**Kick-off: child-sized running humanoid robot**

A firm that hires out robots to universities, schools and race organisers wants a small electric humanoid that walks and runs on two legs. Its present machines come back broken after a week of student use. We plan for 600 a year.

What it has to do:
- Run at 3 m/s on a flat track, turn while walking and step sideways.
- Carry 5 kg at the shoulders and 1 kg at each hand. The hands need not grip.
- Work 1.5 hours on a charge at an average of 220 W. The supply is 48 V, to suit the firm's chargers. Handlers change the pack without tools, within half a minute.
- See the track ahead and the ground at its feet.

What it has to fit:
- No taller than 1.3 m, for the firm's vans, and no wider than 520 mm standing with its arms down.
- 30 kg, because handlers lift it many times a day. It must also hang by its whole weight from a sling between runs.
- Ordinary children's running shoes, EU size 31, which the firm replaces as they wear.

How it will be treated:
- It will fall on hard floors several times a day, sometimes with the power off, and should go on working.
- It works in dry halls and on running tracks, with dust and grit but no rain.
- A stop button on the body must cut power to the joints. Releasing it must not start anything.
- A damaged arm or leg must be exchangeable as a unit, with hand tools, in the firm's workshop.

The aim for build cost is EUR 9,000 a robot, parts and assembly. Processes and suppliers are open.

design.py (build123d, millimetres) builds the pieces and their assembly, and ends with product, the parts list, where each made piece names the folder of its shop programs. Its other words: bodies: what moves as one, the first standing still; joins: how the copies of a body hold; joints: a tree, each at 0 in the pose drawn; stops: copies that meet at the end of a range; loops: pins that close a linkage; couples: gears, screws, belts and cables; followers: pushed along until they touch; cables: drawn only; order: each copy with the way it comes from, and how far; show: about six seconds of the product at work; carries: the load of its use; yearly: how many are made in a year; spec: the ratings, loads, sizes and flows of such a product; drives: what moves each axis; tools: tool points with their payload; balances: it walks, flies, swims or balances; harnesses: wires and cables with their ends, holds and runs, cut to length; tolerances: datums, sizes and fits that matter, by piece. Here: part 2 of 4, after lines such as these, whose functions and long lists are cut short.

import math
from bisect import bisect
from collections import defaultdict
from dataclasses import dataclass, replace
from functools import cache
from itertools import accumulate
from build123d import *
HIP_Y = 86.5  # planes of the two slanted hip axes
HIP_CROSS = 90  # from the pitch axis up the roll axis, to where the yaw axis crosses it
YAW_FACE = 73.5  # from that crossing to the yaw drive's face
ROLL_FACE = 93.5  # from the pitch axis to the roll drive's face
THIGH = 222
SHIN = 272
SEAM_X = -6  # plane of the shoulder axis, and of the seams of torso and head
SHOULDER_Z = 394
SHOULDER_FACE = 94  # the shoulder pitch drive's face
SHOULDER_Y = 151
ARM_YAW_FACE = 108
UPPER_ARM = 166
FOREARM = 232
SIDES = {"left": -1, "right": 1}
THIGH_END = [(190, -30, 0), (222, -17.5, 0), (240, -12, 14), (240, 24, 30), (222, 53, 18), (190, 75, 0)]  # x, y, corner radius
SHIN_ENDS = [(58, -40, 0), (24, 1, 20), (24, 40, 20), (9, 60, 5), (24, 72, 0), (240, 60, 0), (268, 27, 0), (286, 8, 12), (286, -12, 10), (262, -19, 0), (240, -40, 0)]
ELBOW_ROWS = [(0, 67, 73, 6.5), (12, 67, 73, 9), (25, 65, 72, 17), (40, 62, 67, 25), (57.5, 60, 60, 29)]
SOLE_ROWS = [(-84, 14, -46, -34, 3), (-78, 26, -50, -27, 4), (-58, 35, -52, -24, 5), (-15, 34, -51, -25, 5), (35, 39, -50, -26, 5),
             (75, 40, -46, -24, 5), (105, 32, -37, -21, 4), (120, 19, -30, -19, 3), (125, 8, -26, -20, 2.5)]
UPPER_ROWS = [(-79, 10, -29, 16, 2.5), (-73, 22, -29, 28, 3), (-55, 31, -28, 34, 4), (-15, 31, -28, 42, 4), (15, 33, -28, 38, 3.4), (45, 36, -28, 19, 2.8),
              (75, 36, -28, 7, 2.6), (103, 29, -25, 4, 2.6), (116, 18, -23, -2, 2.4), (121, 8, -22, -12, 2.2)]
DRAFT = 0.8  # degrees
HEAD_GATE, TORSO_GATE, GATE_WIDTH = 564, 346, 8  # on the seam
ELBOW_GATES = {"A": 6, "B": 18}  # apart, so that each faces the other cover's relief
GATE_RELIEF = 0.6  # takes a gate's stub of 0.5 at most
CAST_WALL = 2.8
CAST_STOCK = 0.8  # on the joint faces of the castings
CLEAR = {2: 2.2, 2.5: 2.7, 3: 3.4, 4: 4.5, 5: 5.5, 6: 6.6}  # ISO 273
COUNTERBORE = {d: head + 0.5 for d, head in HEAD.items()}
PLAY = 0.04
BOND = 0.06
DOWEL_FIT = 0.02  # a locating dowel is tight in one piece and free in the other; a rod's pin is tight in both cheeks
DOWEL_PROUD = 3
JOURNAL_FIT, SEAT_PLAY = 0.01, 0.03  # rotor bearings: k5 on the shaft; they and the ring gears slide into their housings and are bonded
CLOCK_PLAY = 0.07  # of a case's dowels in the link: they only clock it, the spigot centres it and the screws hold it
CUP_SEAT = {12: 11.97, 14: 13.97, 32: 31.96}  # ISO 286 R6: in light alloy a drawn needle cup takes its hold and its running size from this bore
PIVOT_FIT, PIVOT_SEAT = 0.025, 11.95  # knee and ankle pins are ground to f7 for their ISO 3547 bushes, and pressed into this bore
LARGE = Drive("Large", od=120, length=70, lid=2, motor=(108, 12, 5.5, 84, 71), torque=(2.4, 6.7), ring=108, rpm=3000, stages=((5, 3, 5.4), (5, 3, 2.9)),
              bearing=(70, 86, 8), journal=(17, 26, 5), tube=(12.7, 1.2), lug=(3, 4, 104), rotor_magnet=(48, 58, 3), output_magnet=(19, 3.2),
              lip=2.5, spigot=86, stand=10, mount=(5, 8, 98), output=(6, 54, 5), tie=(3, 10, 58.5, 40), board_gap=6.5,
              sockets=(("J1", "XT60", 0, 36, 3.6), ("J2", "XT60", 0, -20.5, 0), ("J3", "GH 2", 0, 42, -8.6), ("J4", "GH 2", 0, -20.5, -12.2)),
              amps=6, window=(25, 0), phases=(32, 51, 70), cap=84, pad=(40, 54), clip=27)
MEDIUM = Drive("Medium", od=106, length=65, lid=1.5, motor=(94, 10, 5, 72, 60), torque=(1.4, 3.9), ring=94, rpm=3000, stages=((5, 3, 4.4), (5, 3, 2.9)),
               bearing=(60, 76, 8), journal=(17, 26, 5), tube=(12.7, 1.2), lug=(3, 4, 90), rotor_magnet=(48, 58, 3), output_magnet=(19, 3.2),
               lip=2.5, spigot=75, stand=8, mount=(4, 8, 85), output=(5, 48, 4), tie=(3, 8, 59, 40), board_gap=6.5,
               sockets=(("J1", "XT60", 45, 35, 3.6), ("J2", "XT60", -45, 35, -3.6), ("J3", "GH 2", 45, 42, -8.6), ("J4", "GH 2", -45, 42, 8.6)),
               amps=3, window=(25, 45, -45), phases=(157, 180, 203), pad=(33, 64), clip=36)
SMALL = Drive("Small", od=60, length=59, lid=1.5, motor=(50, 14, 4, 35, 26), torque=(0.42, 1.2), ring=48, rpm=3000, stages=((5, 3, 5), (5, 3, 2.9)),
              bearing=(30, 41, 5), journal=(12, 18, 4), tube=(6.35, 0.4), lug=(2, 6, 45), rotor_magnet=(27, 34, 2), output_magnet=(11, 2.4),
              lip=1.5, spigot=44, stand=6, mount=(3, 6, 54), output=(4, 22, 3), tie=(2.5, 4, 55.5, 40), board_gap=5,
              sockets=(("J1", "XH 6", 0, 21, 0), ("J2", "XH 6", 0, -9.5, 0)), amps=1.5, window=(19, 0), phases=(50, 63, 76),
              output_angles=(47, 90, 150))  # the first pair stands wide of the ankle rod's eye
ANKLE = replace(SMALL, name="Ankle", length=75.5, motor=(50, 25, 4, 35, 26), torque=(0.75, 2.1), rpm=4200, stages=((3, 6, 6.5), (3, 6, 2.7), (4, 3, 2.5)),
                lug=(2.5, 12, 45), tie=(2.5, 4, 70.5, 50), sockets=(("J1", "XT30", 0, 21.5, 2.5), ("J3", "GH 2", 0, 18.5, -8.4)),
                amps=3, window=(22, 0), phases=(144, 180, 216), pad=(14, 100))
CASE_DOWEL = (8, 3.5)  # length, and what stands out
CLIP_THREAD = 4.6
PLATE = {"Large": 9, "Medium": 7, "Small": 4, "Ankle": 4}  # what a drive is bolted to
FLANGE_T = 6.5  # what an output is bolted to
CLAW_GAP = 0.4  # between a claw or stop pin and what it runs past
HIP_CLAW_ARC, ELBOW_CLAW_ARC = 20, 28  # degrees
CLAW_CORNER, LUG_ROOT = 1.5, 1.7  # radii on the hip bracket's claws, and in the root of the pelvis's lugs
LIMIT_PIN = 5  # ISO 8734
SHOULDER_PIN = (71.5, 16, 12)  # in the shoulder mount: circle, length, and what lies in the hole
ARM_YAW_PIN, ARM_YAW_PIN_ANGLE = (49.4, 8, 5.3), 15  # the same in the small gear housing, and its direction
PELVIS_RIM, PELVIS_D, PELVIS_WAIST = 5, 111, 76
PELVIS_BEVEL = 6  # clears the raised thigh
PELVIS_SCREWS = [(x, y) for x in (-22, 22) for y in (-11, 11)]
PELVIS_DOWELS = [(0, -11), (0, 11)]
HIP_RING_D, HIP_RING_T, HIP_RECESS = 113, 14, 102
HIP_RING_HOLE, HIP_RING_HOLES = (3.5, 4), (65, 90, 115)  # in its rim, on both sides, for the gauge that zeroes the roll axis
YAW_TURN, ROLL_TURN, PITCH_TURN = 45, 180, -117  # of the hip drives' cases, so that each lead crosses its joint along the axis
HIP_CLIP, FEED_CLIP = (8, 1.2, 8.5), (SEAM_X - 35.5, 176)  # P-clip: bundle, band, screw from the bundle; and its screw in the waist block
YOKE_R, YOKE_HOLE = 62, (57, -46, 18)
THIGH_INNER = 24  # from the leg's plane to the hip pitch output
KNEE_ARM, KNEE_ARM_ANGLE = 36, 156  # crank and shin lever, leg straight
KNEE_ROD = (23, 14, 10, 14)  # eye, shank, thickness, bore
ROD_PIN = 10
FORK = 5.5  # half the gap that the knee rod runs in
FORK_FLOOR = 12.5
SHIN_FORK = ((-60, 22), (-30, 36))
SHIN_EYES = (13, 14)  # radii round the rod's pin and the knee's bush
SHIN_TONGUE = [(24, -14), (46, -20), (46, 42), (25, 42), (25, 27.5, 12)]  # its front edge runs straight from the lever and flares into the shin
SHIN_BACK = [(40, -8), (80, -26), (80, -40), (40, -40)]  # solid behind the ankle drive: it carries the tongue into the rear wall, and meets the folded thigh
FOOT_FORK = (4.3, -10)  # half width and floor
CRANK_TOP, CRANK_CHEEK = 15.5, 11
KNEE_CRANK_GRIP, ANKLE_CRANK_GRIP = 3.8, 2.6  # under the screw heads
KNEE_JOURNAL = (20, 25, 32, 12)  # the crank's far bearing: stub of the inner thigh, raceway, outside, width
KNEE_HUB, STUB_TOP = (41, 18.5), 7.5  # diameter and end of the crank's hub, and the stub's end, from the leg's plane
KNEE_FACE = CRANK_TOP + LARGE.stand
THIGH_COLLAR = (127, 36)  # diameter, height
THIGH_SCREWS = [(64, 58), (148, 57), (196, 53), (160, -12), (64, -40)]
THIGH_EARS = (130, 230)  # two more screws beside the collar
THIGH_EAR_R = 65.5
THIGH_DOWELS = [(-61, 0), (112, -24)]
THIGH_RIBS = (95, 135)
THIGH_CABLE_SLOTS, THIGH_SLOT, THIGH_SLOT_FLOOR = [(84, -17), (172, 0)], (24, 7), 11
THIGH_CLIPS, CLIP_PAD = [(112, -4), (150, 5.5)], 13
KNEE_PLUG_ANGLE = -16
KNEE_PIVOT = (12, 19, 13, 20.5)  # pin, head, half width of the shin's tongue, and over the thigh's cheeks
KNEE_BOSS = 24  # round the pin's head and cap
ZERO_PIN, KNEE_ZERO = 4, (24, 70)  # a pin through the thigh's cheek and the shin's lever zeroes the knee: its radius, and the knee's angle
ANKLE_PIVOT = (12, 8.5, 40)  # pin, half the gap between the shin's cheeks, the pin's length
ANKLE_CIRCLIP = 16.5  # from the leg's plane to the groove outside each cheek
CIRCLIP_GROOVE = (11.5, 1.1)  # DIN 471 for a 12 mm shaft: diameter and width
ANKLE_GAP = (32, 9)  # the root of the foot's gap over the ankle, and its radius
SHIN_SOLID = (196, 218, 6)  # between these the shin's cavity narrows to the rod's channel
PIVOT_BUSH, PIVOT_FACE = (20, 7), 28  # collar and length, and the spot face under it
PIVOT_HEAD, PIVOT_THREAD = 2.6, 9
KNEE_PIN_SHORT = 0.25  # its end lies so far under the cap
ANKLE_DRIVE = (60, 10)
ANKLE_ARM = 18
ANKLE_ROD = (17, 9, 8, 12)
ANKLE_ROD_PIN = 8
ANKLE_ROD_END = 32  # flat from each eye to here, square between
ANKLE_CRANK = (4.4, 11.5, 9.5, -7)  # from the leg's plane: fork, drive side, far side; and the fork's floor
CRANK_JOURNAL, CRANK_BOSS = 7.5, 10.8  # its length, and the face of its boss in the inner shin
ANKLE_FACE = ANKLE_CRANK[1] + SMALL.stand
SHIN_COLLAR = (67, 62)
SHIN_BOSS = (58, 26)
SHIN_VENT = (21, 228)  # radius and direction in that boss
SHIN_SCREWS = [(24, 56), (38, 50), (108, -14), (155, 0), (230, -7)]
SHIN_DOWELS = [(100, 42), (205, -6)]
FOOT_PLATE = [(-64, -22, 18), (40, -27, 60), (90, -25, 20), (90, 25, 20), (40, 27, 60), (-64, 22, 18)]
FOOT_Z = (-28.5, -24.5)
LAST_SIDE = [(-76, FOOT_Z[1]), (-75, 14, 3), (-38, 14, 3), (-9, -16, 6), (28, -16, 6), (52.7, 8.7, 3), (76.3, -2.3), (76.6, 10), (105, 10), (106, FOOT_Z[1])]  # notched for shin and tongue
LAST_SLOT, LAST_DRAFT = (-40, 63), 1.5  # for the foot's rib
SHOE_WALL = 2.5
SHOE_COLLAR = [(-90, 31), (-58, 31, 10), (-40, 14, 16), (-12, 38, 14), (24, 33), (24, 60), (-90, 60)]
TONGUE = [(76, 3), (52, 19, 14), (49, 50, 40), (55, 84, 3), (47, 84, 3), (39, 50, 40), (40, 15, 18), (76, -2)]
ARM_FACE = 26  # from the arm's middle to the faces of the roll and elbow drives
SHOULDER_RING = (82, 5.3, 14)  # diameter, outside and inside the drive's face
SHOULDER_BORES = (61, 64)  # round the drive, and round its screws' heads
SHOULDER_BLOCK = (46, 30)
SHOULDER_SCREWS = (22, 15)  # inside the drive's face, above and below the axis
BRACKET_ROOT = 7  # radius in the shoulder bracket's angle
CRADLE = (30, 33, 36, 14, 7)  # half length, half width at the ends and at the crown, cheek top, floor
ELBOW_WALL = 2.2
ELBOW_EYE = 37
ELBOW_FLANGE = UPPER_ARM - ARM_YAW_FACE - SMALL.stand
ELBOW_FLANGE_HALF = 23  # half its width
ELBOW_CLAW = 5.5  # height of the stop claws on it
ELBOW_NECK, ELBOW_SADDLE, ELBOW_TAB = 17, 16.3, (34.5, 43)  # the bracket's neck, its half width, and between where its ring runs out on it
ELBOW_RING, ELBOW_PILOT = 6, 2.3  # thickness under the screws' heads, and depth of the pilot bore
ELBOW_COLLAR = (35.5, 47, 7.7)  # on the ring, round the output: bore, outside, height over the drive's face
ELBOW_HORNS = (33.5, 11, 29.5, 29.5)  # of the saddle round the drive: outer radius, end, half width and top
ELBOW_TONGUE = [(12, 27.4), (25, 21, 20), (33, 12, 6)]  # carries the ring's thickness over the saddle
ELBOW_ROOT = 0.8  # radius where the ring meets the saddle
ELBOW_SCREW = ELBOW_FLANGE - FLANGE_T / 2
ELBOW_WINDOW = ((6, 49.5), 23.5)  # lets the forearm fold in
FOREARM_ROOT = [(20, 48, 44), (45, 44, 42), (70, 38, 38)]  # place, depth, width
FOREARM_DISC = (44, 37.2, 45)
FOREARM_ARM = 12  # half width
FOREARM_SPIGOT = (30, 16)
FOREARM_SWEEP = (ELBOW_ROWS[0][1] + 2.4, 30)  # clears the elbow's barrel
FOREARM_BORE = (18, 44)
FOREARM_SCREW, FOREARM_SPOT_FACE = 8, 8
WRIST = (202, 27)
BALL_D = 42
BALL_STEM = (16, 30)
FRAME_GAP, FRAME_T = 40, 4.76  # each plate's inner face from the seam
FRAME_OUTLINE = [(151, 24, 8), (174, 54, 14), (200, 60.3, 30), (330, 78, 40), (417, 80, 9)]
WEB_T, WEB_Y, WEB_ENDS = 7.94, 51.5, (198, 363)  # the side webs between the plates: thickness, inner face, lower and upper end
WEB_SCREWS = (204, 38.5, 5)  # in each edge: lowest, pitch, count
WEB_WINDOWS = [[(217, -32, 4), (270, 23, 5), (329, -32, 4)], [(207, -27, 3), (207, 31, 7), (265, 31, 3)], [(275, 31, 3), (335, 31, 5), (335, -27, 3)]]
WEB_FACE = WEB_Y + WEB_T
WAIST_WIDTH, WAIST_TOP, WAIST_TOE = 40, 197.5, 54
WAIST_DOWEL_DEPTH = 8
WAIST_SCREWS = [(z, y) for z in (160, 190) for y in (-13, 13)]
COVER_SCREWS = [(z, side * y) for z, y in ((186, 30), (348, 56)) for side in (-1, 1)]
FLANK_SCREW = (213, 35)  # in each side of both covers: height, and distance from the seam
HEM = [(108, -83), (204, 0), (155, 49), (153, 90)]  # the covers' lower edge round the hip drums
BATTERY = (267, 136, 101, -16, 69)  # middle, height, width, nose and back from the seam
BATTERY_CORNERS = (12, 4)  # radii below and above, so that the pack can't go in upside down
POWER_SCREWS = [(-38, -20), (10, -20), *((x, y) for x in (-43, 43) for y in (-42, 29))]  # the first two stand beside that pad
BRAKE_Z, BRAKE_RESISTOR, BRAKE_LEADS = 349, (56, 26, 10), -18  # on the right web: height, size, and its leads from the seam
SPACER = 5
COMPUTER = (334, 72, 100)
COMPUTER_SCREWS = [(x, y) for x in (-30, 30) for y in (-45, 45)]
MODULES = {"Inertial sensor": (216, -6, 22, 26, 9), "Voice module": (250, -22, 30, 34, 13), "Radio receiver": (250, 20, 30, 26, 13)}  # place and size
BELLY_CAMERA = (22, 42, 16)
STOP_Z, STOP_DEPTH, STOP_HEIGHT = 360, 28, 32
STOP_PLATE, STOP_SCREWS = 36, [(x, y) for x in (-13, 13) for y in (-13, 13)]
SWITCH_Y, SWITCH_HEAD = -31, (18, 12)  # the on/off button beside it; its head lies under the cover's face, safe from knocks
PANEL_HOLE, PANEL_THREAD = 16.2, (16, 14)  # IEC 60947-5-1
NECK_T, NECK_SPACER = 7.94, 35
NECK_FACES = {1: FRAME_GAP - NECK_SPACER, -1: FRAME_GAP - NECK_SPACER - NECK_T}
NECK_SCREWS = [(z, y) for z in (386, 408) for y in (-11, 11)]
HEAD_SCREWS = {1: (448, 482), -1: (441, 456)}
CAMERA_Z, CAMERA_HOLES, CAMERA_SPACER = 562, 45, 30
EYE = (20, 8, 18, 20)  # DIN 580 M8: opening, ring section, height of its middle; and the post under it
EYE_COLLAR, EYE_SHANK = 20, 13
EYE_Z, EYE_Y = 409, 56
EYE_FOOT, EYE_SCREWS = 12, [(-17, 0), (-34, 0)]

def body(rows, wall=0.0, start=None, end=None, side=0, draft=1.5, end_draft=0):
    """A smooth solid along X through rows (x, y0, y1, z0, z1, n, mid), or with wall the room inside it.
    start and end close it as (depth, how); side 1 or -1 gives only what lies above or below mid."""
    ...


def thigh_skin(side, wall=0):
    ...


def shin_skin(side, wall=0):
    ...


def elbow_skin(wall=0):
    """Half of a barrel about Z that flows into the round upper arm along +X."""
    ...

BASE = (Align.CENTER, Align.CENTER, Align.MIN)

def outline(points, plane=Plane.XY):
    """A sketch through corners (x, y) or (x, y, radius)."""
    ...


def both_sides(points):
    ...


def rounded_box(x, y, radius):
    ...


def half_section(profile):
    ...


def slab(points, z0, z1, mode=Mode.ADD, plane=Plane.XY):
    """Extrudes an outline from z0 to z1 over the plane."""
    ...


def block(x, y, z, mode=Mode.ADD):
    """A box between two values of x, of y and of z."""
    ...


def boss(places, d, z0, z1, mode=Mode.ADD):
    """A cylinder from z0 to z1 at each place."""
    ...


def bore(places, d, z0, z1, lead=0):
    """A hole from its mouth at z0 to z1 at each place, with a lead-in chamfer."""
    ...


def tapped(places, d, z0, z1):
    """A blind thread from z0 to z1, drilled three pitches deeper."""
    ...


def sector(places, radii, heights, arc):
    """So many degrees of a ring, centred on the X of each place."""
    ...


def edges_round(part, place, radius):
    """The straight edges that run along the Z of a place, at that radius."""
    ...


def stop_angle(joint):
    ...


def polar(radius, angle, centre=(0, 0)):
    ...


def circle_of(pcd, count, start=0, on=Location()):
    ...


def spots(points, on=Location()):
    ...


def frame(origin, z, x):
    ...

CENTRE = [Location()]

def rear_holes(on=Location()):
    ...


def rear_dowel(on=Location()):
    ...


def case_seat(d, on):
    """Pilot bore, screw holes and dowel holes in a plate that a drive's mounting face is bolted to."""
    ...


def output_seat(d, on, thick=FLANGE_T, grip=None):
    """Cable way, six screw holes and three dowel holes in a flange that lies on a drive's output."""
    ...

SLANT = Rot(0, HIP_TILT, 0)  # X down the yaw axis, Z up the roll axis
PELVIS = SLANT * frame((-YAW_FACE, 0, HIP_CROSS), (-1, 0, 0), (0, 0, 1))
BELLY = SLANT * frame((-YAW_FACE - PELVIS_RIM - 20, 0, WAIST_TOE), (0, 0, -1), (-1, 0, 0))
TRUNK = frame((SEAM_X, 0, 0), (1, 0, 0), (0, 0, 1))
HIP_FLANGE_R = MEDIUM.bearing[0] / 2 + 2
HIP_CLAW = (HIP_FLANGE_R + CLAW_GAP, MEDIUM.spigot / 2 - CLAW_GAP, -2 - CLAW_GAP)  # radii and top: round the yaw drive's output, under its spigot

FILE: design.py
HIP_LUG_ARC = 180 - 2 * stop_angle("hip yaw") - HIP_CLAW_ARC


def make_pelvis():
    seats, low = spots([(0, -HIP_Y), (0, HIP_Y)]), -PLATE["Medium"]
    with BuildPart() as pelvis:
        with BuildSketch(Plane.XY.offset(low)) as plan:
            with Locations(*seats):
                Circle(PELVIS_D / 2)
            Rectangle(PELVIS_WAIST, 2 * HIP_Y)
            fillet([v for v in plan.vertices() if abs(v.Y) < HIP_Y - 10], 14)
        extrude(amount=PELVIS_RIM - low)
        chamfer(pelvis.edges().group_by(Axis.Z)[0], PELVIS_BEVEL)
        bore(seats, MEDIUM.seat, 0, PELVIS_RIM)
        for seat, side in zip(seats, (-1, 1)):
            case_seat(MEDIUM, seat * Rot(0, 0, -side * YAW_TURN))
            # two lugs in the pilot bore stop the hip bracket's claws
            sector(circle_of(0, 2, on=seat), (HIP_CLAW[0], MEDIUM.spigot / 2 + 0.5), (low, HIP_CLAW[2]), HIP_LUG_ARC)
            fillet([e for e in edges_round(pelvis, seat, MEDIUM.spigot / 2) if e.center().Z < HIP_CLAW[2]], LUG_ROOT)
        bore(spots(PELVIS_SCREWS), CLEAR[6], low, PELVIS_RIM)
        bore(spots(PELVIS_SCREWS), COUNTERBORE[6], low, low + 6)
        bore(spots(PELVIS_DOWELS), 4 - DOWEL_FIT, low, PELVIS_RIM)
    return pelvis.part


def feed_seat(side):
    """For a cable clip: Z outward, Y to the rear."""
    return frame((FEED_CLIP[0], side * WAIST_WIDTH / 2, FEED_CLIP[1]), (0, side, 0), (0, 0, side))


def waist_threads():
    """For the pelvis, the two frame plates, the belly camera and the clips of the hip feeds."""
    plates = [(spots(WAIST_SCREWS, TRUNK), 5, way * FRAME_GAP, way * (FRAME_GAP - 11)) for way in (-1, 1)]
    return [(spots(PELVIS_SCREWS, PELVIS), 6, PELVIS_RIM, PELVIS_RIM + 12), *plates, (spots(module_ears(BELLY_CAMERA[0]), BELLY), 3, 0, -6.5),
            ([feed_seat(side) for side in (-1, 1)], 3, 0, -CLIP_THREAD)]


def make_waist_block():
    front, rear, half = SEAM_X - FRAME_GAP, SEAM_X + FRAME_GAP, WAIST_WIDTH / 2
    toe = (SLANT * Pos(-YAW_FACE - PELVIS_RIM, 0, WAIST_TOE)).position
    with BuildPart() as waist:
        slab([(toe.X, toe.Z), (rear, toe.Z + rear - toe.X), (rear, WAIST_TOP), (front, WAIST_TOP), (front, toe.Z + toe.X - front)], -half, half, plane=Plane.XZ)
        slab([(front + 16, 118, 8), (rear - 16, 163, 8), (rear - 16, WAIST_TOP - 5, 8), (front + 16, WAIST_TOP - 5, 8)], -half, half, Mode.SUBTRACT, Plane.XZ)
        for thread in waist_threads():
            tapped(*thread)
        bore(spots(PELVIS_DOWELS, PELVIS), 4 + DOWEL_FIT, PELVIS_RIM, PELVIS_RIM + WAIST_DOWEL_DEPTH)
    return waist.part


def hip_ring_holes():
    return [Rot(0, 0, way * angle) * frame((HIP_RING_D / 2, 0, -PLATE["Medium"]), (1, 0, 0), (0, 1, 0)) for way in (-1, 1) for angle in HIP_RING_HOLES]


def make_hip_bracket():
    """A ring for the roll drive, standing on a flange for the yaw drive's output; the flange's two ears carry the stop claws."""
    mid, face = HIP_CROSS - ROLL_FACE, YAW_FACE - MEDIUM.stand
    yaw = frame((YAW_FACE, 0, mid), (1, 0, 0), (0, 1, 0))
    z0, z1 = mid - HIP_RING_T / 2, mid + HIP_RING_T / 2
    ear = HIP_FLANGE_R * math.sqrt(2) - HIP_RING_T / 2  # their flanks leave the round at 45 degrees
    with BuildPart() as bracket:
        boss(CENTRE, HIP_RING_D, z0, z1)
        slab(both_sides([(30, 47.5), (face - FLANGE_T - 5, ear, 12), (face - FLANGE_T, ear)]), z0, z1)
        slab([(ear, z0), (ear, z1), (0, z1 + ear, HIP_FLANGE_R), (-ear, z1), (-ear, z0), (0, z0 - ear, HIP_FLANGE_R)], face - FLANGE_T, face, plane=Plane.YZ)
        sector(circle_of(0, 2, on=yaw), HIP_CLAW[:2], (-MEDIUM.stand, HIP_CLAW[2]), HIP_CLAW_ARC)
        fillet(edges_round(bracket, yaw, HIP_CLAW[1]), CLAW_CORNER)
        bore(CENTRE, MEDIUM.seat, 0, z1)
        bore(CENTRE, HIP_RECESS, z0, -PLATE["Medium"])
        bore(hip_ring_holes(), HIP_RING_HOLE[0], 0, -HIP_RING_HOLE[1])
        case_seat(MEDIUM, Rot(0, 0, ROLL_TURN))
        output_seat(MEDIUM, yaw)
    return bracket.part


@cache
def make_hip_yoke():
    """Right hand: a ring for the pitch drive, hanging from a flange for the roll drive's output."""
    plate, under = PLATE["Large"], ROLL_FACE - MEDIUM.stand - FLANGE_T
    roll = frame((ROLL_FACE, 0, -plate / 2), (1, 0, 0), (0, 1, 0))
    with BuildPart() as yoke:
        boss(CENTRE, 2 * YOKE_R, -plate, 0)
        slab([(0, -YOKE_R), (under - 7, -YOKE_R, 14), (under, -41), (under, 33), (under - 8, 33, 12), (36, 50)], -plate, 0)
        boss([roll], MEDIUM.bearing[0] + 4, -MEDIUM.stand, -MEDIUM.stand - FLANGE_T)
        bore(spots([YOKE_HOLE[:2]]), YOKE_HOLE[2], -plate, 0)
        case_seat(LARGE, Rot(0, 0, PITCH_TURN))
        output_seat(MEDIUM, roll)
    return yoke.part


# ---------------------------------------------------------------- thigh and shin, right hand: side 1 is the outer half, -1 the inner
THIGH_PLAN = [(-80, -80), (190, -80), *THIGH_END, (-80, 80)]
THIGH_EAR_SPOTS = [polar(THIGH_EAR_R, angle) for angle in THIGH_EARS]
HIP_OUTPUT = frame((0, 0, -THIGH_INNER - LARGE.stand), (0, 0, -1), (1, 0, 0))
ANKLE_CASE = Pos(*ANKLE_DRIVE, ANKLE_FACE) * Rot(0, 0, 180)
HIP_WEB = 4.5
CLOSING_THREAD = 7.5
SCREW_SEAT = 6  # under the heads of the screws that close thigh and shin


@cache
def thigh_outside(side):
    with BuildPart() as outside:
        add(thigh_skin(side))
        slab(THIGH_PLAN, -50, 50, Mode.INTERSECT)
        if side > 0:
            boss(CENTRE, THIGH_COLLAR[0], 4, THIGH_COLLAR[1])
            bore(CENTRE, LARGE.od + 1, KNEE_FACE + CAST_STOCK, THIGH_COLLAR[1])
        else:
            boss(CENTRE, LARGE.bearing[0] + 6, -10, -THIGH_INNER - CAST_STOCK)
        boss(spots(THIGH_EAR_SPOTS), 10, -side * CAST_STOCK, SCREW_SEAT + CAST_STOCK if side > 0 else -14)
        boss(spots([(THIGH, 0)]), KNEE_BOSS, side * 10, side * (KNEE_PIVOT[3] + CAST_STOCK))
    return outside.part


@cache
def thigh_inside(side):
    cheek = KNEE_PIVOT[2] + 0.05
    with BuildPart() as room:
        add(thigh_skin(side, CAST_WALL))
        block((THIGH - 10, 300), (-80, 80), (-50, 50), Mode.SUBTRACT)
        slab([(170, -40), (260, -40), (260, 70), (THIGH - 8, 70), (THIGH - 8, 50), (THIGH - 16, 48), (170, 10)], -side * 3, side * (cheek + CAST_STOCK))  # the knee's gap
        bore(spots([(THIGH, 0)]), 26, side * (cheek - CAST_STOCK), side * 30)
        bore(spots(THIGH_SCREWS + THIGH_DOWELS + THIGH_EAR_SPOTS), 12, -30, 30)
        for x in THIGH_RIBS:
            block((x - 1.5, x + 1.5), (-5, 80), (side * 10, side * 30), Mode.SUBTRACT)
        if side > 0:
            bore(CENTRE, LARGE.od - 8, KNEE_FACE - PLATE["Large"], 40)
            boss(CENTRE, LARGE.spigot - 3, 5, KNEE_FACE + CAST_STOCK)
            bore(spots(THIGH_CLIPS), 8, CLIP_PAD, 30)
        else:
            bore(CENTRE, LARGE.od - 8, HIP_WEB + CAST_STOCK - THIGH_INNER, -40)
            bore(CENTRE, KNEE_JOURNAL[0] + 2 * CAST_STOCK, CAST_STOCK - STUB_TOP, -40)
    return room.part


@cache
def thigh_casting(side):
    with BuildPart() as casting:
        add(thigh_outside(side))
        add(thigh_inside(side), mode=Mode.SUBTRACT)
    return casting.part


def closing_holes(screws, threaded, side):
    if threaded:
        tapped(spots(screws), 4, 0, side * CLOSING_THREAD)
    else:
        bore(spots(screws), CLEAR[4], 0, side * SCREW_SEAT)
        bore(spots(screws), COUNTERBORE[4], side * SCREW_SEAT, side * 40)


@cache
def make_thigh_half(side):
    stub = (KNEE_JOURNAL[0] - SEAT_PLAY) / 2  # the load on it keeps its direction, so the raceway slides on and is bonded
    with BuildPart() as half:
        add(thigh_casting(side))
        block((-100, 300), (-100, 100), (0, -side * 5), Mode.SUBTRACT)
        _, head, tongue, over = KNEE_PIVOT
        knee = spots([(THIGH, 0)])
        bore(knee, PIVOT_FACE, 0, side * (tongue + 0.05))
        bore(knee, PIVOT_SEAT, 0, side * over)
        bore(knee, head + 1, side * over, side * 30)
        bore(spots([polar(KNEE_ZERO[0], KNEE_ARM_ANGLE - KNEE_ZERO[1], (THIGH, 0))]), ZERO_PIN, 0, side * 30)
        closing_holes(THIGH_SCREWS, side > 0, side)
        closing_holes(THIGH_EAR_SPOTS, side < 0, side)
        bore(spots(THIGH_DOWELS), 4 - side * DOWEL_FIT, 0, side * 7)
        if side > 0:
            bore(CENTRE, LARGE.seat, KNEE_FACE, KNEE_FACE + 2)
            case_seat(LARGE, Pos(0, 0, KNEE_FACE) * Rot(0, 0, KNEE_PLUG_ANGLE))
            tapped(spots(THIGH_CLIPS), 3, CLIP_PAD, CLIP_PAD + 5.5)
            with BuildSketch(Plane.XY.offset(THIGH_SLOT_FLOOR)):
                with Locations(*THIGH_CABLE_SLOTS):
                    SlotOverall(*THIGH_SLOT)
            extrude(amount=20, mode=Mode.SUBTRACT)
        else:
            bore(CENTRE, LARGE.bearing[0] + 8, -THIGH_INNER, -30)
            bore(CENTRE, LARGE.bearing[0] + 1, 0, HIP_WEB - THIGH_INNER)
            output_seat(LARGE, HIP_OUTPUT, HIP_WEB)
            revolve(half_section([(0, HIP_WEB - THIGH_INNER), (stub, HIP_WEB - THIGH_INNER), (stub, -STUB_TOP, 0.5), (0, -STUB_TOP)]), Axis.Z)
            bore(CENTRE, LARGE.cable_way, 0, -THIGH_INNER)
    return half.part


@cache
def shin_outside(side):
    lever, ear, (eye, hub) = polar(KNEE_ARM, KNEE_ARM_ANGLE), KNEE_PIVOT[2] - 1, SHIN_EYES
    with BuildPart() as outside:
        add(shin_skin(side))
        slab(SHIN_ENDS, -50, 50, Mode.INTERSECT)
        with BuildSketch(Plane.XY.offset(-side * CAST_STOCK)):  # the tongue and its lever
            with Locations(lever):
                Circle(eye)
            Circle(hub)
            add(outline([polar(eye - 0.1, 244, lever), polar(hub - 0.1, 244), *SHIN_TONGUE, polar(eye - 0.1, 90, lever)]))
        extrude(amount=side * (ear + CAST_STOCK))
        boss(CENTRE, 22, 0, side * (ear + CAST_STOCK))
        diameter, height = SHIN_COLLAR if side > 0 else SHIN_BOSS
        boss(spots([ANKLE_DRIVE]), diameter, side * 2, side * height)
        fillet(outside.edges().sort_by(Axis.Z)[-1 if side > 0 else 0], 1.2 if side > 0 else 3)
        if side > 0:
            bore(spots([ANKLE_DRIVE]), SMALL.od + 1.6, ANKLE_FACE + CAST_STOCK, height)
    return outside.part


@cache
def shin_inside(side):
    cheek, root, (ramp, solid, channel) = ANKLE_PIVOT[1] + 0.05, SHIN - ANKLE_GAP[0], SHIN_SOLID
    with BuildPart() as room:
        add(shin_skin(side, CAST_WALL))
        slab(both_sides([(44, 25), (ramp, 25), (ramp, 15), (solid, channel, 20), (root + ANKLE_GAP[1], channel)]), -80, 80, Mode.INTERSECT, Plane.XZ)
        slab(SHIN_BACK, -30, 30, Mode.SUBTRACT)
        if side > 0:
            bore(spots([ANKLE_DRIVE]), SHIN_COLLAR[0] - 3, ANKLE_FACE - PLATE["Small"] - CAST_STOCK, 40)
            boss(spots([ANKLE_DRIVE]), SMALL.od + 2, -3, ANKLE_FACE - PLATE["Small"] - CAST_STOCK)
            boss(spots([ANKLE_DRIVE]), SMALL.spigot - 3, 0, ANKLE_FACE + CAST_STOCK)
        else:
            boss(spots([ANKLE_DRIVE]), SHIN_BOSS[0] - 6, 3, 3 - SHIN_BOSS[1])
            boss(spots([ANKLE_DRIVE]), 2 * ANKLE_ARM + ANKLE_ROD[0] + 3, 3, -CRANK_BOSS)
            for y in (0, 16):
                block((20, 100), (y, y + 4), (-CRANK_BOSS - 0.5, -40), Mode.SUBTRACT)
            bore(spots([ANKLE_DRIVE]), 22, CAST_STOCK - CRANK_BOSS, -40)
        block((-60, 23), (-30, 36), (-side * 3, side * (FORK - CAST_STOCK)))  # the knee rod's gap
        slab(both_sides([(root, cheek + CAST_STOCK, ANKLE_GAP[1]), (300, cheek + CAST_STOCK)]), -60, 40, plane=Plane.XZ)  # the foot's gap
        bore(spots([(SHIN, 0)]), 23, side * (cheek - CAST_STOCK), side * 30)
        bore(spots(SHIN_SCREWS + SHIN_DOWELS), 12, -30, 30)
    return room.part


@cache
def shin_casting(side):
    with BuildPart() as casting:
        add(shin_outside(side))
        add(shin_inside(side), mode=Mode.SUBTRACT)
    return casting.part


@cache
def make_shin_half(side):
    ear = KNEE_PIVOT[2] - 1
    with BuildPart() as half:
        add(shin_casting(side))
        block((-100, 300), (-100, 100), (0, -side * 5), Mode.SUBTRACT)
        block(*SHIN_FORK, (0, side * FORK), Mode.SUBTRACT)
        bore(CENTRE, 24, side * ear, side * 20)
        bore(CENTRE, KNEE_PIVOT[0] + 2, 0, side * ear)
        bore(spots([polar(KNEE_ARM, KNEE_ARM_ANGLE)]), ROD_PIN - DOWEL_FIT, 0, side * ear)
        bore(spots([polar(KNEE_ZERO[0], KNEE_ARM_ANGLE)]), ZERO_PIN, 0, side * 20)
        bore(spots([(SHIN, 0)]), PIVOT_FACE, 0, side * (ANKLE_PIVOT[1] + 0.05))
        bore(spots([(SHIN, 0)]), ANKLE_PIVOT[0] + 2, 0, side * 30)
        closing_holes(SHIN_SCREWS, side > 0, side)
        bore(spots(SHIN_DOWELS), 4 - side * DOWEL_FIT, 0, side * 7)
        if side > 0:
            bore(spots([ANKLE_DRIVE]), SMALL.od + 0.6, ANKLE_FACE, ANKLE_FACE + 2)
            bore(spots([ANKLE_DRIVE]), SMALL.od + 0.6, 0, ANKLE_FACE - PLATE["Small"])
            case_seat(ANKLE, ANKLE_CASE)
        else:
            bore(spots([ANKLE_DRIVE]), PIVOT_FACE, 0, -CRANK_BOSS)
            bore(spots([ANKLE_DRIVE]), ANKLE_PIVOT[0] + 2, -CRANK_BOSS, -CRANK_BOSS - CRANK_JOURNAL)
            bore(spots([polar(*SHIN_VENT, ANKLE_DRIVE)]), ZERO_PIN, -CRANK_BOSS, -SHIN_BOSS[1])
    return half.part


@cache
def make_knee_crank():
    """Right hand. Forked round the rod, and borne on both sides: by the drive, and by a needle bearing on the inner thigh's stub."""
    a, (hub, end), (_, _, seat, width) = KNEE_ARM, KNEE_HUB, KNEE_JOURNAL
    with BuildPart() as crank:
        boss(CENTRE, LARGE.bearing[0], -CRANK_CHEEK, CRANK_TOP)
        slab(both_sides([(21, 27.9), (a + 11, 8, 10)]), -CRANK_CHEEK, CRANK_TOP)
        boss(CENTRE, hub, -end, -CRANK_CHEEK)
        block((-60, 60), (-60, FORK_FLOOR), (-FORK, FORK), Mode.SUBTRACT)
        bore(spots([(a, 0)]), ROD_PIN - DOWEL_FIT, -CRANK_CHEEK, CRANK_TOP)
        output_seat(LARGE, Pos(0, 0, KNEE_FACE) * Rot(0, 0, 180), CRANK_TOP + CRANK_CHEEK, KNEE_CRANK_GRIP)
        bore(CENTRE, seat - 3, -end, CRANK_TOP)
        bore(CENTRE, CUP_SEAT[seat], -end, width - end, 0.5)
    return crank.part


def clip_eye(sizes):
    bundle, band, reach = sizes
    return 0, reach, bundle / 2 + band + 0.1


def make_cable_clip(sizes):
    """Its tab lies on z = 0, and the bundle runs along X."""
    bundle, band, reach = sizes
    with BuildPart() as clip:
        block((-4, 4), (-4, reach), (0, 2 * band))
        loop = [Pos(*clip_eye(sizes)) * Plane.YZ.location]
        boss(loop, bundle + 2 * band, -4, 4)
        bore(loop, bundle, -4, 4)
        bore(CENTRE, 3.2, 0, 2 * band)
    return clip.part


def rod(length, sizes):
    eye, shank, thick, hole = sizes
    with BuildPart() as link:
        with BuildSketch(Plane.XY.offset(-thick / 2)) as plan:
            with Locations((0, 0), (length, 0)):
                Circle(eye / 2)
            Rectangle(length, shank, align=(Align.MIN, Align.CENTER))
            fillet([v for v in plan.vertices() if abs(abs(v.Y) - shank / 2) < 0.01], 12)
        extrude(amount=thick)
        bore(spots([(0, 0), (length, 0)]), CUP_SEAT[hole], thick / 2, -thick / 2, 0.4)
    return link.part


def make_knee_rod():
    return rod(THIGH, KNEE_ROD)


def make_ankle_rod():
    length, half = math.dist(ANKLE_DRIVE, (SHIN, 0)), ANKLE_ROD[1] / 2
    with BuildPart() as link:
        add(rod(length, ANKLE_ROD))
        block((ANKLE_ROD_END, length - ANKLE_ROD_END), (-half, half), (-half, half))  # the push-off compresses it
    return link.part


def make_ankle_crank():
    """Forked round the rod; its journal runs in the inner shin, which keeps the rod's thrust from tilting the drive's bearing.
    Its pin is pressed in and out on the bench, through an open hole: all six screws pass the fitted rod."""
    fork, _, cheek, floor = ANKLE_CRANK
    face, far = -SMALL.stand, -ANKLE_FACE - cheek
    with BuildPart() as crank:
        with BuildSketch(Plane.XY.offset(face)) as plan:
            Circle(SMALL.bearing[0] / 2 + 2)
            with Locations((ANKLE_ARM, 0)):
                Circle(ANKLE_ROD_PIN)
            fillet([v for v in plan.vertices() if abs(v.Y) > 1], 8)
        extrude(amount=far - face)
        boss(CENTRE, ANKLE_PIVOT[0] - PIVOT_FIT, far, far - CRANK_JOURNAL)
        chamfer(crank.edges().sort_by(Axis.Z)[0], 0.5)
        block((floor, 30), (-20, 20), (-ANKLE_FACE - fork, fork - ANKLE_FACE), Mode.SUBTRACT)
        bore(SMALL.output_holes, CLEAR[SMALL.output[0]], face, far)
        bore(SMALL.output_holes, COUNTERBORE[SMALL.output[0]], face - ANKLE_CRANK_GRIP, far)
        bore(SMALL.dowels, SMALL.output[2] + DOWEL_FIT, face, face - DOWEL_PROUD - 1.5)
        bore(spots([(ANKLE_ARM, 0)]), ANKLE_ROD_PIN - DOWEL_FIT, face, far)
    return crank.part


def knee_pin_profile(stock=0):
    """It is pressed into both of the thigh's cheeks. The shank is short, so that the cap bears on the cheek.
    The cap only retains it: its screw is locked and tightened to 0.8 N m, too little to shift a cheek along the pin."""
    pin, head, _, over = KNEE_PIVOT
    shank = (pin - PIVOT_FIT + stock) / 2
    return [(0, KNEE_PIN_SHORT - over), (shank, KNEE_PIN_SHORT - over, 0.5 + stock / 2), (shank, over), (head / 2, over), (head / 2, over + PIVOT_HEAD, 0.8), (0, over + PIVOT_HEAD)]


def make_knee_pin():
    with BuildPart() as pin:
        revolve(half_section(knee_pin_profile()), Axis.Z)
        tapped(CENTRE, 4, -KNEE_PIVOT[3], PIVOT_THREAD - KNEE_PIVOT[3])
    return pin.part


def knee_cap_profile():
    return [(CLEAR[4] / 2, 0), (KNEE_PIVOT[1] / 2, 0), (KNEE_PIVOT[1] / 2, PIVOT_HEAD, 0.8), (CLEAR[4] / 2, PIVOT_HEAD, 2.24)]  # countersink: ISO 10642 M4


def make_knee_cap():
    with BuildPart() as cap:
        revolve(half_section(knee_cap_profile()), Axis.Z)
    return cap.part


def ankle_pin_grooves():
    middle, width = ANKLE_PIVOT[2] / 2, CIRCLIP_GROOVE[1]
    return [(z, z + width) for z in (middle - ANKLE_CIRCLIP - width, middle + ANKLE_CIRCLIP)]


def ankle_pin_profile(stock=0):
    """The press fit turns it with the foot; a circlip outside each of the shin's cheeks retains it."""
    pin, _, length = ANKLE_PIVOT
    shank, lead, floor = (pin - PIVOT_FIT + stock) / 2, 0.8 + stock / 2, CIRCLIP_GROOVE[0] / 2
    grooves = [corner for z0, z1 in ankle_pin_grooves() for corner in ((shank, z0), (floor, z0), (floor, z1), (shank, z1))]
    return [(0, 0), (shank, 0, lead), *grooves, (shank, length, lead), (0, length)]


def make_ankle_pin():
    with BuildPart() as pin:
        revolve(half_section(ankle_pin_profile()), Axis.Z)
    return pin.part


def make_foot():
    """X forward and Z up, from the ankle."""
    half, across, (low, high) = ANKLE_PIVOT[1] - 1, Plane.XZ.location, FOOT_Z
    with BuildPart() as foot:
        slab(FOOT_PLATE, *FOOT_Z)
        slab([(-37, low), (-37, high), (-32, high, 7), (-7, 11, 11), (ANKLE_ARM + 4, 8, 8), (56, high, 7), (60, high), (60, low)], -half, half, plane=Plane.XZ)
        block((-40, 60), (-FOOT_FORK[0], FOOT_FORK[0]), (FOOT_FORK[1], 15), Mode.SUBTRACT)
        bore([across], PIVOT_SEAT, -half, half)
        bore([across * Pos(ANKLE_ARM, 0)], ANKLE_ROD_PIN - DOWEL_FIT, -half, half)
        bore(spots([(-47, 0), (72, 0)]), 18, *FOOT_Z)
    return foot.part

def make_foot_last():
    """Fills the shoe's heel, instep and toe, for the heel counter and the laces to close on."""
    half = ANKLE_PIVOT[1] - 0.7
    with BuildPart() as last:
        add(shoe_last(SHOE_WALL + 0.1))
        slab(LAST_SIDE, -50, 50, Mode.INTERSECT, Plane.XZ)
        extrude(outline(rounded_box(LAST_SLOT, (-half, half), 3), Plane.XY.offset(FOOT_Z[1])), 40, taper=-LAST_DRAFT, mode=Mode.SUBTRACT)
    return last.part


# ---------------------------------------------------------------- shoes, bought
@cache
def shoe_last(wall=0):
    return body([(x, -half, half, z0, z1, n, z0) for x, half, z0, z1, n in UPPER_ROWS], wall, side=1)


def make_shoe_sole():
    with BuildPart() as sole:
        add(body([(x, -half, half, z0, z1, n, (z0 + z1) / 2) for x, half, z0, z1, n in SOLE_ROWS], draft=0))
        add(shoe_last(), mode=Mode.SUBTRACT)
        slab([(x * 1.02, y * 1.04, r) for x, y, r in FOOT_PLATE], FOOT_Z[0], 0, Mode.SUBTRACT)
    return sole.part


def make_shoe_upper():
    with BuildPart() as lining:
        add(shoe_last(SHOE_WALL))
        block((UPPER_ROWS[0][0] + SHOE_WALL, UPPER_ROWS[-1][0] - 2 * SHOE_WALL), (-50, 50), (-50, 60), Mode.INTERSECT)
    with BuildPart() as upper:
        add(shoe_last())
        add(lining.part, mode=Mode.SUBTRACT)
        slab(SHOE_COLLAR, -50, 50, Mode.SUBTRACT, Plane.XZ)
        slab([(-66, -23, 18), (30, -23, 20), (TONGUE[0][0], -15, 4), (TONGUE[0][0], 15, 4), (30, 23, 20), (-66, 23, 18)], -6, 60, Mode.SUBTRACT)
        with BuildSketch(Plane.XZ):  # pull loop at the heel
            with Locations(Pos(-79, 28) * Rot(0, 0, 110)):
                SlotOverall(24, 11)
                SlotOverall(21, 8, mode=Mode.SUBTRACT)
        extrude(amount=5, both=True)
    return upper.part


def make_shoe_tongue():
    across = Plane.XZ.location
    with BuildPart() as tongue:
        slab(TONGUE, -14.5, 14.5, plane=Plane.XZ)
        boss(spots([(68, 9), (60, 14.5), (53.5, 22), (51.5, 31)], across), 4, -15.5, 15.5)  # laces
        with Locations(*[Pos(56, y, 44) * Rot(90, 0, 0) for y in (-7, 7)]):  # and their bow
            Torus(8, 2)
    return tongue.part


# ---------------------------------------------------------------- arms
ROLL_CASE = frame((ARM_FACE, 0, 0), (-1, 0, 0), (0, 0, -1))  # from the shoulder's centre, arm hanging
YAW_CASE = frame((0, 0, -ARM_YAW_FACE), (0, 0, 1), (-1, 0, 0))
ELBOW_CASE = frame((0, 0, ARM_FACE), (0, 0, -1), (1, 0, 0))  # from the elbow's centre, Z toward the body
PITCH_OUTPUT = frame((0, SHOULDER_FACE - SHOULDER_Y, 0), (0, -1, 0), (-1, 0, 0))
ROLL_OUTPUT = frame((ARM_FACE, 0, 0), (-1, 0, 0), (0, 1, 0))
YAW_OUTPUT = frame((UPPER_ARM - ARM_YAW_FACE, 0, 0), (1, 0, 0), (0, 0, 1))
SHOULDER_NOTCH = SHOULDER_RING[1] + SHOULDER_PIN[1] - SHOULDER_PIN[2] + CLAW_GAP  # its floor, from the pitch drive's face


def shoulder_threads():
    inboard, apart = SHOULDER_SCREWS
    return [frame((x, way * FRAME_GAP, inboard), (0, -way, 0), (1, 0, 0)) for x in (-apart, apart) for way in (-1, 1)], 6, 0, 8.8


def shoulder_pin_holes():
    """The stop pin takes the one that lies in front."""
    return {hand: Pos(0, -side * SHOULDER_PIN[0] / 2, -SHOULDER_RING[1]) for hand, side in SIDES.items()}


def make_shoulder_mount():
    """The pale ring of the shoulder; its block lies between the frame plates."""
    (ring, proud, deep), (high, long) = SHOULDER_RING, SHOULDER_BLOCK
    with BuildPart() as mount:
        boss(CENTRE, ring, -proud, deep)
        chamfer(mount.edges().sort_by(Axis.Z)[0], 1.5)
        block((-high / 2, high / 2), (-FRAME_GAP, FRAME_GAP), (deep, long))
        bore(CENTRE, SHOULDER_BORES[0], 0, long)
        bore(CENTRE, SHOULDER_BORES[1], -proud, -PLATE["Small"])
        case_seat(SMALL, Location())
        tapped(*shoulder_threads())
        bore(shoulder_pin_holes().values(), LIMIT_PIN - DOWEL_FIT, 0, SHOULDER_PIN[2] + 0.6)
    return mount.part


def make_shoulder_bracket():
    """An angle from the pitch drive's output to the roll drive's."""
    foot, arm = SHOULDER_FACE + SMALL.stand - SHOULDER_Y, ARM_FACE + SMALL.stand
    with BuildPart() as bracket:
        slab([(-21, -21, 20.9), (arm + FLANGE_T, -21), (arm + FLANGE_T, 21), (-21, 21, 20.9)], -foot, -foot - FLANGE_T, plane=Plane.XZ)
        slab([(foot, -21), (21, -21, 20.9), (21, 21, 20.9), (foot, 21)], arm, arm + FLANGE_T, plane=Plane.YZ)
        fillet(bracket.edges().filter_by(Axis.Z).sort_by_distance((arm, foot + FLANGE_T, 0))[0], BRACKET_ROOT)
        with BuildSketch(Plane.YZ.offset(arm - BRACKET_ROOT)):  # the harness crosses to the outside here
            with Locations((foot + 17.5, 0)):
                SlotOverall(20, 8)
        extrude(amount=BRACKET_ROOT + FLANGE_T, mode=Mode.SUBTRACT)
        radius = SHOULDER_PIN[0] / 2
        end = stop_angle("shoulder pitch") - math.degrees(CLAW_GAP / radius)
        with BuildSketch(Plane(PITCH_OUTPUT).offset(-SHOULDER_NOTCH)):  # the stop pin's way ends in a notch in each side of the heel
            with BuildLine(mode=Mode.PRIVATE) as way:
                CenterArc((0, 0), radius, -end, 2 * end)
            SlotArc(way.edge(), LIMIT_PIN + 2 * CLAW_GAP)
        extrude(amount=SHOULDER_NOTCH, mode=Mode.SUBTRACT)
        output_seat(SMALL, PITCH_OUTPUT)
        output_seat(SMALL, ROLL_OUTPUT)
    return bracket.part


def make_shoulder_cradle():
    """Holds the roll drive between two crowned cheeks; the yaw drive hangs under its floor."""
    half, end, crown, top, floor = CRADLE
    seat, inside = SMALL.length - ARM_YAW_FACE, SMALL.od / 2 + 0.7
    with BuildPart() as cradle:
        with BuildSketch(Plane.XY.offset(seat - 1.5)):
            with BuildLine():
                for way in (-1, 1):
                    ThreePointArc((-half, way * end), (0, way * crown), (half, way * end))
                    Line((way * half, -end), (way * half, end))
            make_face()
        extrude(amount=top - seat + 1.5)
        slab([(-inside, top + 5), (-inside, seat + floor, 8), (inside, seat + floor, 8), (inside, top + 5)], -half, ARM_FACE, Mode.SUBTRACT, Plane.YZ)
        boss([ROLL_CASE], SMALL.od + 4, 0, ARM_FACE - half)
        fillet([e for e in cradle.edges().filter_by(Axis.X) if abs(e.center().Z - top) < 0.01 and e.center().X > ARM_FACE], 2.6)
        bore(CENTRE, SMALL.od + 0.2, seat - 1.5, seat)
        block((-half, half), (-14, 14), (seat - 1.5, seat), Mode.SUBTRACT)
        case_seat(SMALL, ROLL_CASE)
        bore(rear_holes(), CLEAR[3], seat, seat + floor)
        bore([rear_dowel(Rot(0, 0, 180))], SMALL.pin + CLOCK_PLAY, seat, seat + CASE_DOWEL[1] + 1)
    return cradle.part


def elbow_threads():
    return [(spots([(ELBOW_SCREW, 0)]), 3, way * ARM_FACE, way * (ARM_FACE - 7.5)) for way in (-1, 1)]


def make_elbow_bracket(root=ELBOW_ROOT):
    """X up the arm: the yaw output's flange, a saddle round the elbow drive, and a ring for its face.
    The saddle's horns are ribs to the ring, and lead the forearm's moment into the neck."""
    back, half, (way, collar, high), (radius, tip, spread, top) = ELBOW_FLANGE - FLANGE_T, ELBOW_SADDLE, ELBOW_COLLAR, ELBOW_HORNS
    with BuildPart() as bracket:
        block((back, ELBOW_FLANGE), (-ELBOW_FLANGE_HALF, ELBOW_FLANGE_HALF), (-ARM_FACE, ARM_FACE))
        slab(both_sides([(radius, half), (back, half, 6.6), (back, ELBOW_FLANGE_HALF), (ELBOW_FLANGE, ELBOW_FLANGE_HALF)]), ELBOW_NECK, ARM_FACE)
        circle = ARM_YAW_PIN[0]
        apart = stop_angle("arm yaw") + math.degrees(math.asin(LIMIT_PIN / circle)) + ELBOW_CLAW_ARC / 2
        claws = [Plane.YZ.offset(ELBOW_FLANGE).location * Rot(0, 0, ARM_YAW_PIN_ANGLE + turn) for turn in (-apart, apart)]  # they meet the yaw drive's stop pin
        sector(claws, (SMALL.spigot / 2 + CLAW_GAP, (circle + LIMIT_PIN) / 2), (0, ELBOW_CLAW), ELBOW_CLAW_ARC)
        corners = [(11, -ARM_FACE), (ELBOW_FLANGE_HALF, -17, 12), (ELBOW_FLANGE_HALF, 17, 12), (11, ARM_FACE)]
        with BuildSketch(Plane.YZ.offset(ELBOW_TAB[1])):  # the flange's corners give way to the round cover
            Circle(2 * ARM_FACE)
            add(outline(corners + [(-y, -z, *r) for y, z, *r in corners]), mode=Mode.SUBTRACT)
        extrude(amount=ELBOW_FLANGE + ELBOW_CLAW - ELBOW_TAB[1], mode=Mode.SUBTRACT)
        with BuildSketch(Plane.XY.offset(ELBOW_NECK)) as saddle:
            Circle(radius)
            Rectangle(radius, 2 * spread, align=(Align.MIN, Align.CENTER), mode=Mode.INTERSECT)
            Rectangle(ELBOW_TAB[1], 2 * half, align=(Align.MIN, Align.CENTER))
            fillet([v for v in saddle.vertices() if abs(abs(v.Y) - half) < 0.01 and tip < v.X < radius], 6.6)
        extrude(amount=top - ELBOW_NECK)
        slab(rounded_box((ELBOW_TAB[0], 2 * ELBOW_FLANGE), (ARM_FACE, 2 * ARM_FACE), 6.6), -spread, spread, Mode.SUBTRACT, Plane.XZ)
        bore(CENTRE, SMALL.od + 0.8, ELBOW_NECK, ARM_FACE)
        block((0, tip), (-spread, spread), (ELBOW_NECK, ARM_FACE), Mode.SUBTRACT)
        boss(CENTRE, SMALL.od, ARM_FACE, ARM_FACE + ELBOW_RING)
        slab(both_sides(ELBOW_TONGUE), top, ARM_FACE + ELBOW_RING)
        boss(CENTRE, collar, ARM_FACE, ARM_FACE + high)
        if root:
            fillet(bracket.edges().sort_by_distance((SMALL.od / 2 + 0.4, 0, ARM_FACE))[0], root)
        bore([ELBOW_CASE], way, 0, -high)
        bore([ELBOW_CASE], SMALL.spigot, 0, -ELBOW_PILOT, 0.5)
        bore([ELBOW_CASE * place for place in SMALL.case_dowels], SMALL.pin + CLOCK_PLAY, 0, -ELBOW_RING)
        bore([ELBOW_CASE * place for place in SMALL.mount_holes], CLEAR[3], 0, -ELBOW_RING)
        output_seat(SMALL, YAW_OUTPUT)
        for thread in elbow_threads():
            tapped(*thread)
    return bracket.part


@cache
def elbow_cover_outside():
    end = ELBOW_ROWS[-1][0] - 0.1
    with BuildPart() as outside:
        add(elbow_skin())
        slab([(-50, 0), (end, 0), (end - 50 * math.radians(DRAFT), 50), (-50, 50)], -50, 50, Mode.INTERSECT, Plane.XZ)
        with Locations((ELBOW_SCREW, 0, ARM_FACE + 1.6)):
            Cone(3.1, 3.4, 10, align=BASE, mode=Mode.SUBTRACT)
    return outside.part


def elbow_window():
    (start, end), high = ELBOW_WINDOW
    return slab([(start - 1.5, -5), (end + 1.5, -5), (end, high, 4), (start, high, 4)], -9, -70, Mode.PRIVATE, Plane.XZ)


@cache
def elbow_cover_inside(mate):
    with BuildPart() as room:
        add(elbow_skin(ELBOW_WALL))
        gate_relief(ELBOW_GATES[mate], 1, -1)
        with Locations((ELBOW_SCREW, 0, ARM_FACE)):
            Cone(4.7, 5, 10, align=BASE, mode=Mode.SUBTRACT)
        boss(spots([(ELBOW_SCREW, 0)]), CLEAR[3], 20, ARM_FACE + 1.6)
        boss(CENTRE, ELBOW_EYE, 20, 38)
        add(elbow_window())
    return room.part


@cache
def make_elbow_cover(mate):
    with BuildPart() as cover:
        add(elbow_cover_outside())
        add(elbow_cover_inside(mate), mode=Mode.SUBTRACT)
    return cover.part


@cache
def forearm_root_casting():
    """X down the forearm: a flared stub under the elbow, on an arm from the elbow's output."""
    (disc, z0, z1), end = FOREARM_DISC, FOREARM_ROOT[-1][0]
    with BuildPart() as casting:
        for x, depth, width in FOREARM_ROOT:
            with BuildSketch(Plane.YZ.offset(x + CAST_STOCK * (x == end))):
                Ellipse(depth / 2, width / 2)
        loft()
        slab([(10, z1), (47, z1, 10), (68, 12), (48, 12), (41, z0, 3), (10, z0)], -FOREARM_ARM, FOREARM_ARM, plane=Plane.XZ)
        bore(CENTRE, FOREARM_SWEEP[0], -FOREARM_SWEEP[1], FOREARM_SWEEP[1])
        boss(CENTRE, disc, z0, z1)
        slab([(7, -20.8), (39, -FOREARM_ARM), (39, FOREARM_ARM), (7, 20.8)], z0, z1)
        boss(CENTRE, SMALL.bearing[0] + 4, ARM_FACE + SMALL.stand - CAST_STOCK, z0)
        boss([Plane.YZ.location], FOREARM_SPIGOT[0] + 2 * CAST_STOCK, end, end + FOREARM_SPIGOT[1] + CAST_STOCK)
    return casting.part


def make_forearm_root():
    (spigot, long), end = FOREARM_SPIGOT, FOREARM_ROOT[-1][0]
    with BuildPart() as root:
        add(forearm_root_casting())
        block((end, 100), (-30, 30), (-30, 30), Mode.SUBTRACT)
        bore(CENTRE, 40, ARM_FACE, ARM_FACE + SMALL.stand)
        boss([Plane.YZ.location], spigot - PLAY, end, end + long)
        chamfer(root.edges().sort_by(Axis.X)[-1], 0.8)
        bore([Plane.YZ.location], FOREARM_BORE[0], end + long, FOREARM_BORE[1])
        output_seat(SMALL, ELBOW_CASE, FOREARM_DISC[2] - ARM_FACE - SMALL.stand, FLANGE_T)
        bore(spots([(end + FOREARM_SCREW, 0)]), 4, -spigot / 2, spigot / 2)
    return root.part


def forearm_profile():
    (start, wide, _), (spigot, deep), (stem, stem_length) = FOREARM_ROOT[-1], FOREARM_SPIGOT, BALL_STEM
    length = WRIST[0] - start
    return [(0, length - 12), (11, length - 12), (11, deep + 1), (spigot / 2, deep + 1), (spigot / 2, 0, 0.5), (wide / 2, 0, 0.4), (wide / 2, 2 * FOREARM_SCREW),
            (WRIST[1] / 2, length), (stem / 2 - BOND, length), (stem / 2 - BOND, length + stem_length, 1), (0, length + stem_length)]


FOREARM_SEAT = FOREARM_SPIGOT[0] / 2 + 1.5


def make_forearm():
    across = [Plane.YZ.location * Pos(0, FOREARM_SCREW)]
    with BuildPart() as forearm:
        revolve(half_section(forearm_profile()), Axis.Z)
        bore(across, CLEAR[4], -20, 20)
        for way in (-1, 1):
            bore(across, FOREARM_SPOT_FACE, way * FOREARM_SEAT, way * 20)
    return forearm.part


def make_ball_hand():
    centre = FOREARM - WRIST[0]
    with BuildPart() as hand:
        with BuildSketch(Plane.XZ) as half:
            with Locations((0, centre)):
                Circle(BALL_D / 2)
            Rectangle(WRIST[1], centre, align=(Align.CENTER, Align.MIN))
            fillet([v for v in half.vertices() if 1 < v.Y < centre - 1], 12)
            split(bisect_by=Plane.YZ)
        revolve(axis=Axis.Z)
        bore(CENTRE, BALL_STEM[0], 0, BALL_STEM[1] + 1, 1)
    return hand.part


# ---------------------------------------------------------------- torso frame
SHOULDER_SPOTS = [(SHOULDER_Z + up * SHOULDER_SCREWS[1], side * (SHOULDER_FACE - SHOULDER_SCREWS[0])) for up in (-1, 1) for side in (-1, 1)]
WEB_HEIGHTS = [WEB_SCREWS[0] + k * WEB_SCREWS[1] for k in range(WEB_SCREWS[2])]
WEB_SPOTS = [(z, side * (WEB_Y + WEB_T / 2)) for z in WEB_HEIGHTS for side in (-1, 1)]
BUTTON_SPOTS = [(0, 0), (0, SWITCH_Y)]
EYE_SPOTS = [(EYE_Z, side * EYE_Y) for side in (-1, 1)]
POWER = frame((BATTERY[0], 0, SPACER - FRAME_GAP), (0, 0, 1), (0, -1, 0))
CHEST = frame((0, 0, -FRAME_GAP - FRAME_T), (0, 0, -1), (1, 0, 0))  # the front plate's outer face
BRAKE = frame((BRAKE_Z, -WEB_FACE, 0), (0, -1, 0), (0, 0, 1))


def module_ears(length):
    return [(-length / 2 - 4, 0), (length / 2 + 4, 0)]


def frame_plate_features():
    slab(both_sides(FRAME_OUTLINE), 0, FRAME_T)
    for points, thread in ((WAIST_SCREWS, 5), (SHOULDER_SPOTS, 6), (WEB_SPOTS, 4)):
        bore(spots(points), CLEAR[thread], 0, FRAME_T)
    bore(spots(COVER_SCREWS), 3, 0, FRAME_T)


def make_front_plate():
    threads = spots(POWER_SCREWS, POWER) + spots(COMPUTER_SCREWS, CHEST * Pos(COMPUTER[0], 0))
    for z, y, length, *_ in MODULES.values():
        threads += spots(module_ears(length), CHEST * Pos(z, y))
    with BuildPart() as plate:
        frame_plate_features()
        for x, y in (((284, 360), (-32, 32)), ((374, 405), (-56, 56))):
            slab(rounded_box(x, y, 8), 0, FRAME_T, Mode.SUBTRACT)
        bore(spots((p.position.X, p.position.Y) for p in threads), 3, 0, FRAME_T)
    return plate.part


def battery_outline(middle=0, gap=0):
    return both_sides([(middle + way * (BATTERY[1] / 2 + gap), BATTERY[2] / 2 + gap, radius + gap) for way, radius in zip((-1, 1), BATTERY_CORNERS)])


def make_rear_plate():
    with BuildPart() as plate:
        frame_plate_features()
        slab(battery_outline(BATTERY[0], 0.3), 0, FRAME_T, Mode.SUBTRACT)
        for y in ((-40, -22), (22, 40)):
            slab(rounded_box((349, 404), y, 8), 0, FRAME_T, Mode.SUBTRACT)
        bore(spots(NECK_SCREWS), CLEAR[4], 0, FRAME_T)
        bore(spots([(STOP_Z, 0)]), 18, 0, FRAME_T)
        bore(spots(STOP_SCREWS, Pos(STOP_Z, 0)), 3, 0, FRAME_T)
        for eye in spots(EYE_SPOTS):
            bore(spots(EYE_SCREWS, eye), CLEAR[6], 0, FRAME_T)
    return plate.part


def make_stop_plate():
    """Stands on spacers, so that the stop button's whole head stays outside the cover when it is latched."""
    half = (-STOP_PLATE / 2, STOP_PLATE / 2)
    with BuildPart() as plate:
        slab(rounded_box(half, (SWITCH_Y - 13, half[1]), 4), 0, FRAME_T)
        bore(spots(BUTTON_SPOTS), PANEL_HOLE, 0, FRAME_T)
        bore(spots(STOP_SCREWS), CLEAR[3], 0, FRAME_T)
    return plate.part


def make_eye_post():
    """Seats a lifting eye on its whole collar; its long foot takes the moment of the sling's pull into the rear plate."""
    with BuildPart() as post:
        with BuildSketch():
            with Locations((EYE_SCREWS[1][0] / 2, 0)):
                SlotCenterToCenter(-EYE_SCREWS[1][0], EYE_COLLAR)
        extrude(amount=EYE_FOOT)
        boss(CENTRE, EYE_COLLAR, EYE_FOOT, EYE[3])
        bore(CENTRE, 8, 0, EYE[3])
        bore(spots(EYE_SCREWS), 6, 0, EYE_FOOT)
    return post.part


def web_edge_threads():
    return [frame((z, way * FRAME_GAP, WEB_T / 2), (0, -way, 0), (1, 0, 0)) for z in WEB_HEIGHTS for way in (-1, 1)], 4, 0, 12


@cache
def web_blank():
    with BuildPart() as web:
        slab(rounded_box(WEB_ENDS, (-FRAME_GAP, FRAME_GAP), 1), 0, WEB_T)
        for window in WEB_WINDOWS:
            slab(window, 0, WEB_T, Mode.SUBTRACT)
        bore(spots((FLANK_SCREW[0], way * FLANK_SCREW[1]) for way in (-1, 1)), 3, 0, WEB_T)
        bore(spots((BRAKE_Z, y) for y, _ in module_ears(BRAKE_RESISTOR[0])), 3, 0, WEB_T)
    return web.part


def make_side_web():
    """X up and Y to the rear. Two of these trusses close the frame plates to a box, and guide the pack."""
    with BuildPart() as web:
        add(web_blank())
        tapped(*web_edge_threads())
    return web.part


CAMERA_BACK = NECK_FACES[-1] - CAMERA_SPACER
CAMERA_SPOTS = [(CAMERA_Z, side * CAMERA_HOLES / 2) for side in (-1, 1)]


def make_neck_post():
    with BuildPart() as post:
        slab(both_sides([(378, 18, 5), (416, 18, 10), (430, 11, 10), (CAMERA_Z - 24, 11, 10), (CAMERA_Z - 9, 30, 5), (CAMERA_Z + 9, 30, 5)]), 0, NECK_T)
        bore(spots(NECK_SCREWS), 4, 0, NECK_T)
        bore(spots((z, 0) for z in HEAD_SCREWS[1] + HEAD_SCREWS[-1]), 3, 0, NECK_T)
        bore(spots(CAMERA_SPOTS), CLEAR[3], 0, NECK_T)
    return post.part


# ---------------------------------------------------------------- covers and head: side 1 is the rear half, -1 the front
WELL_FLOOR, WELL_DRAFT, SLIDE = 2, 0.025, 80


def wells(points, floor, side, radius):
    """Drafted pillars from a floor outward: the screw wells, or the walls round them."""
    with Locations(*[frame((*p, floor), (0, 0, side), (1, 0, 0)) for p in points]):
        Cone(radius, radius + 60 * WELL_DRAFT, 60, align=BASE, mode=Mode.SUBTRACT)


def gate_relief(height, side, edge):
    """A shallow notch in the rim toward +Y or -Y, where the other half has the stub of its gate."""
    block((height - GATE_WIDTH / 2 - 1, height + GATE_WIDTH / 2 + 1), (0, edge * 120), (-side, side * GATE_RELIEF))


def under_hem(side):
    """All that lies below a cover's lower edge."""
    (toe, front), (peak, _) = HEM[:2]
    line = [(peak, -5), *HEM[1:], (50, HEM[-1][1]), (50, -5)] if side > 0 else [(peak, 5), (peak, 0), (toe + 9, front + 8), (toe + 8, front - 7), (50, front - 7), (50, 5)]
    return slab(line, -160, 160, Mode.PRIVATE, Plane.XZ)
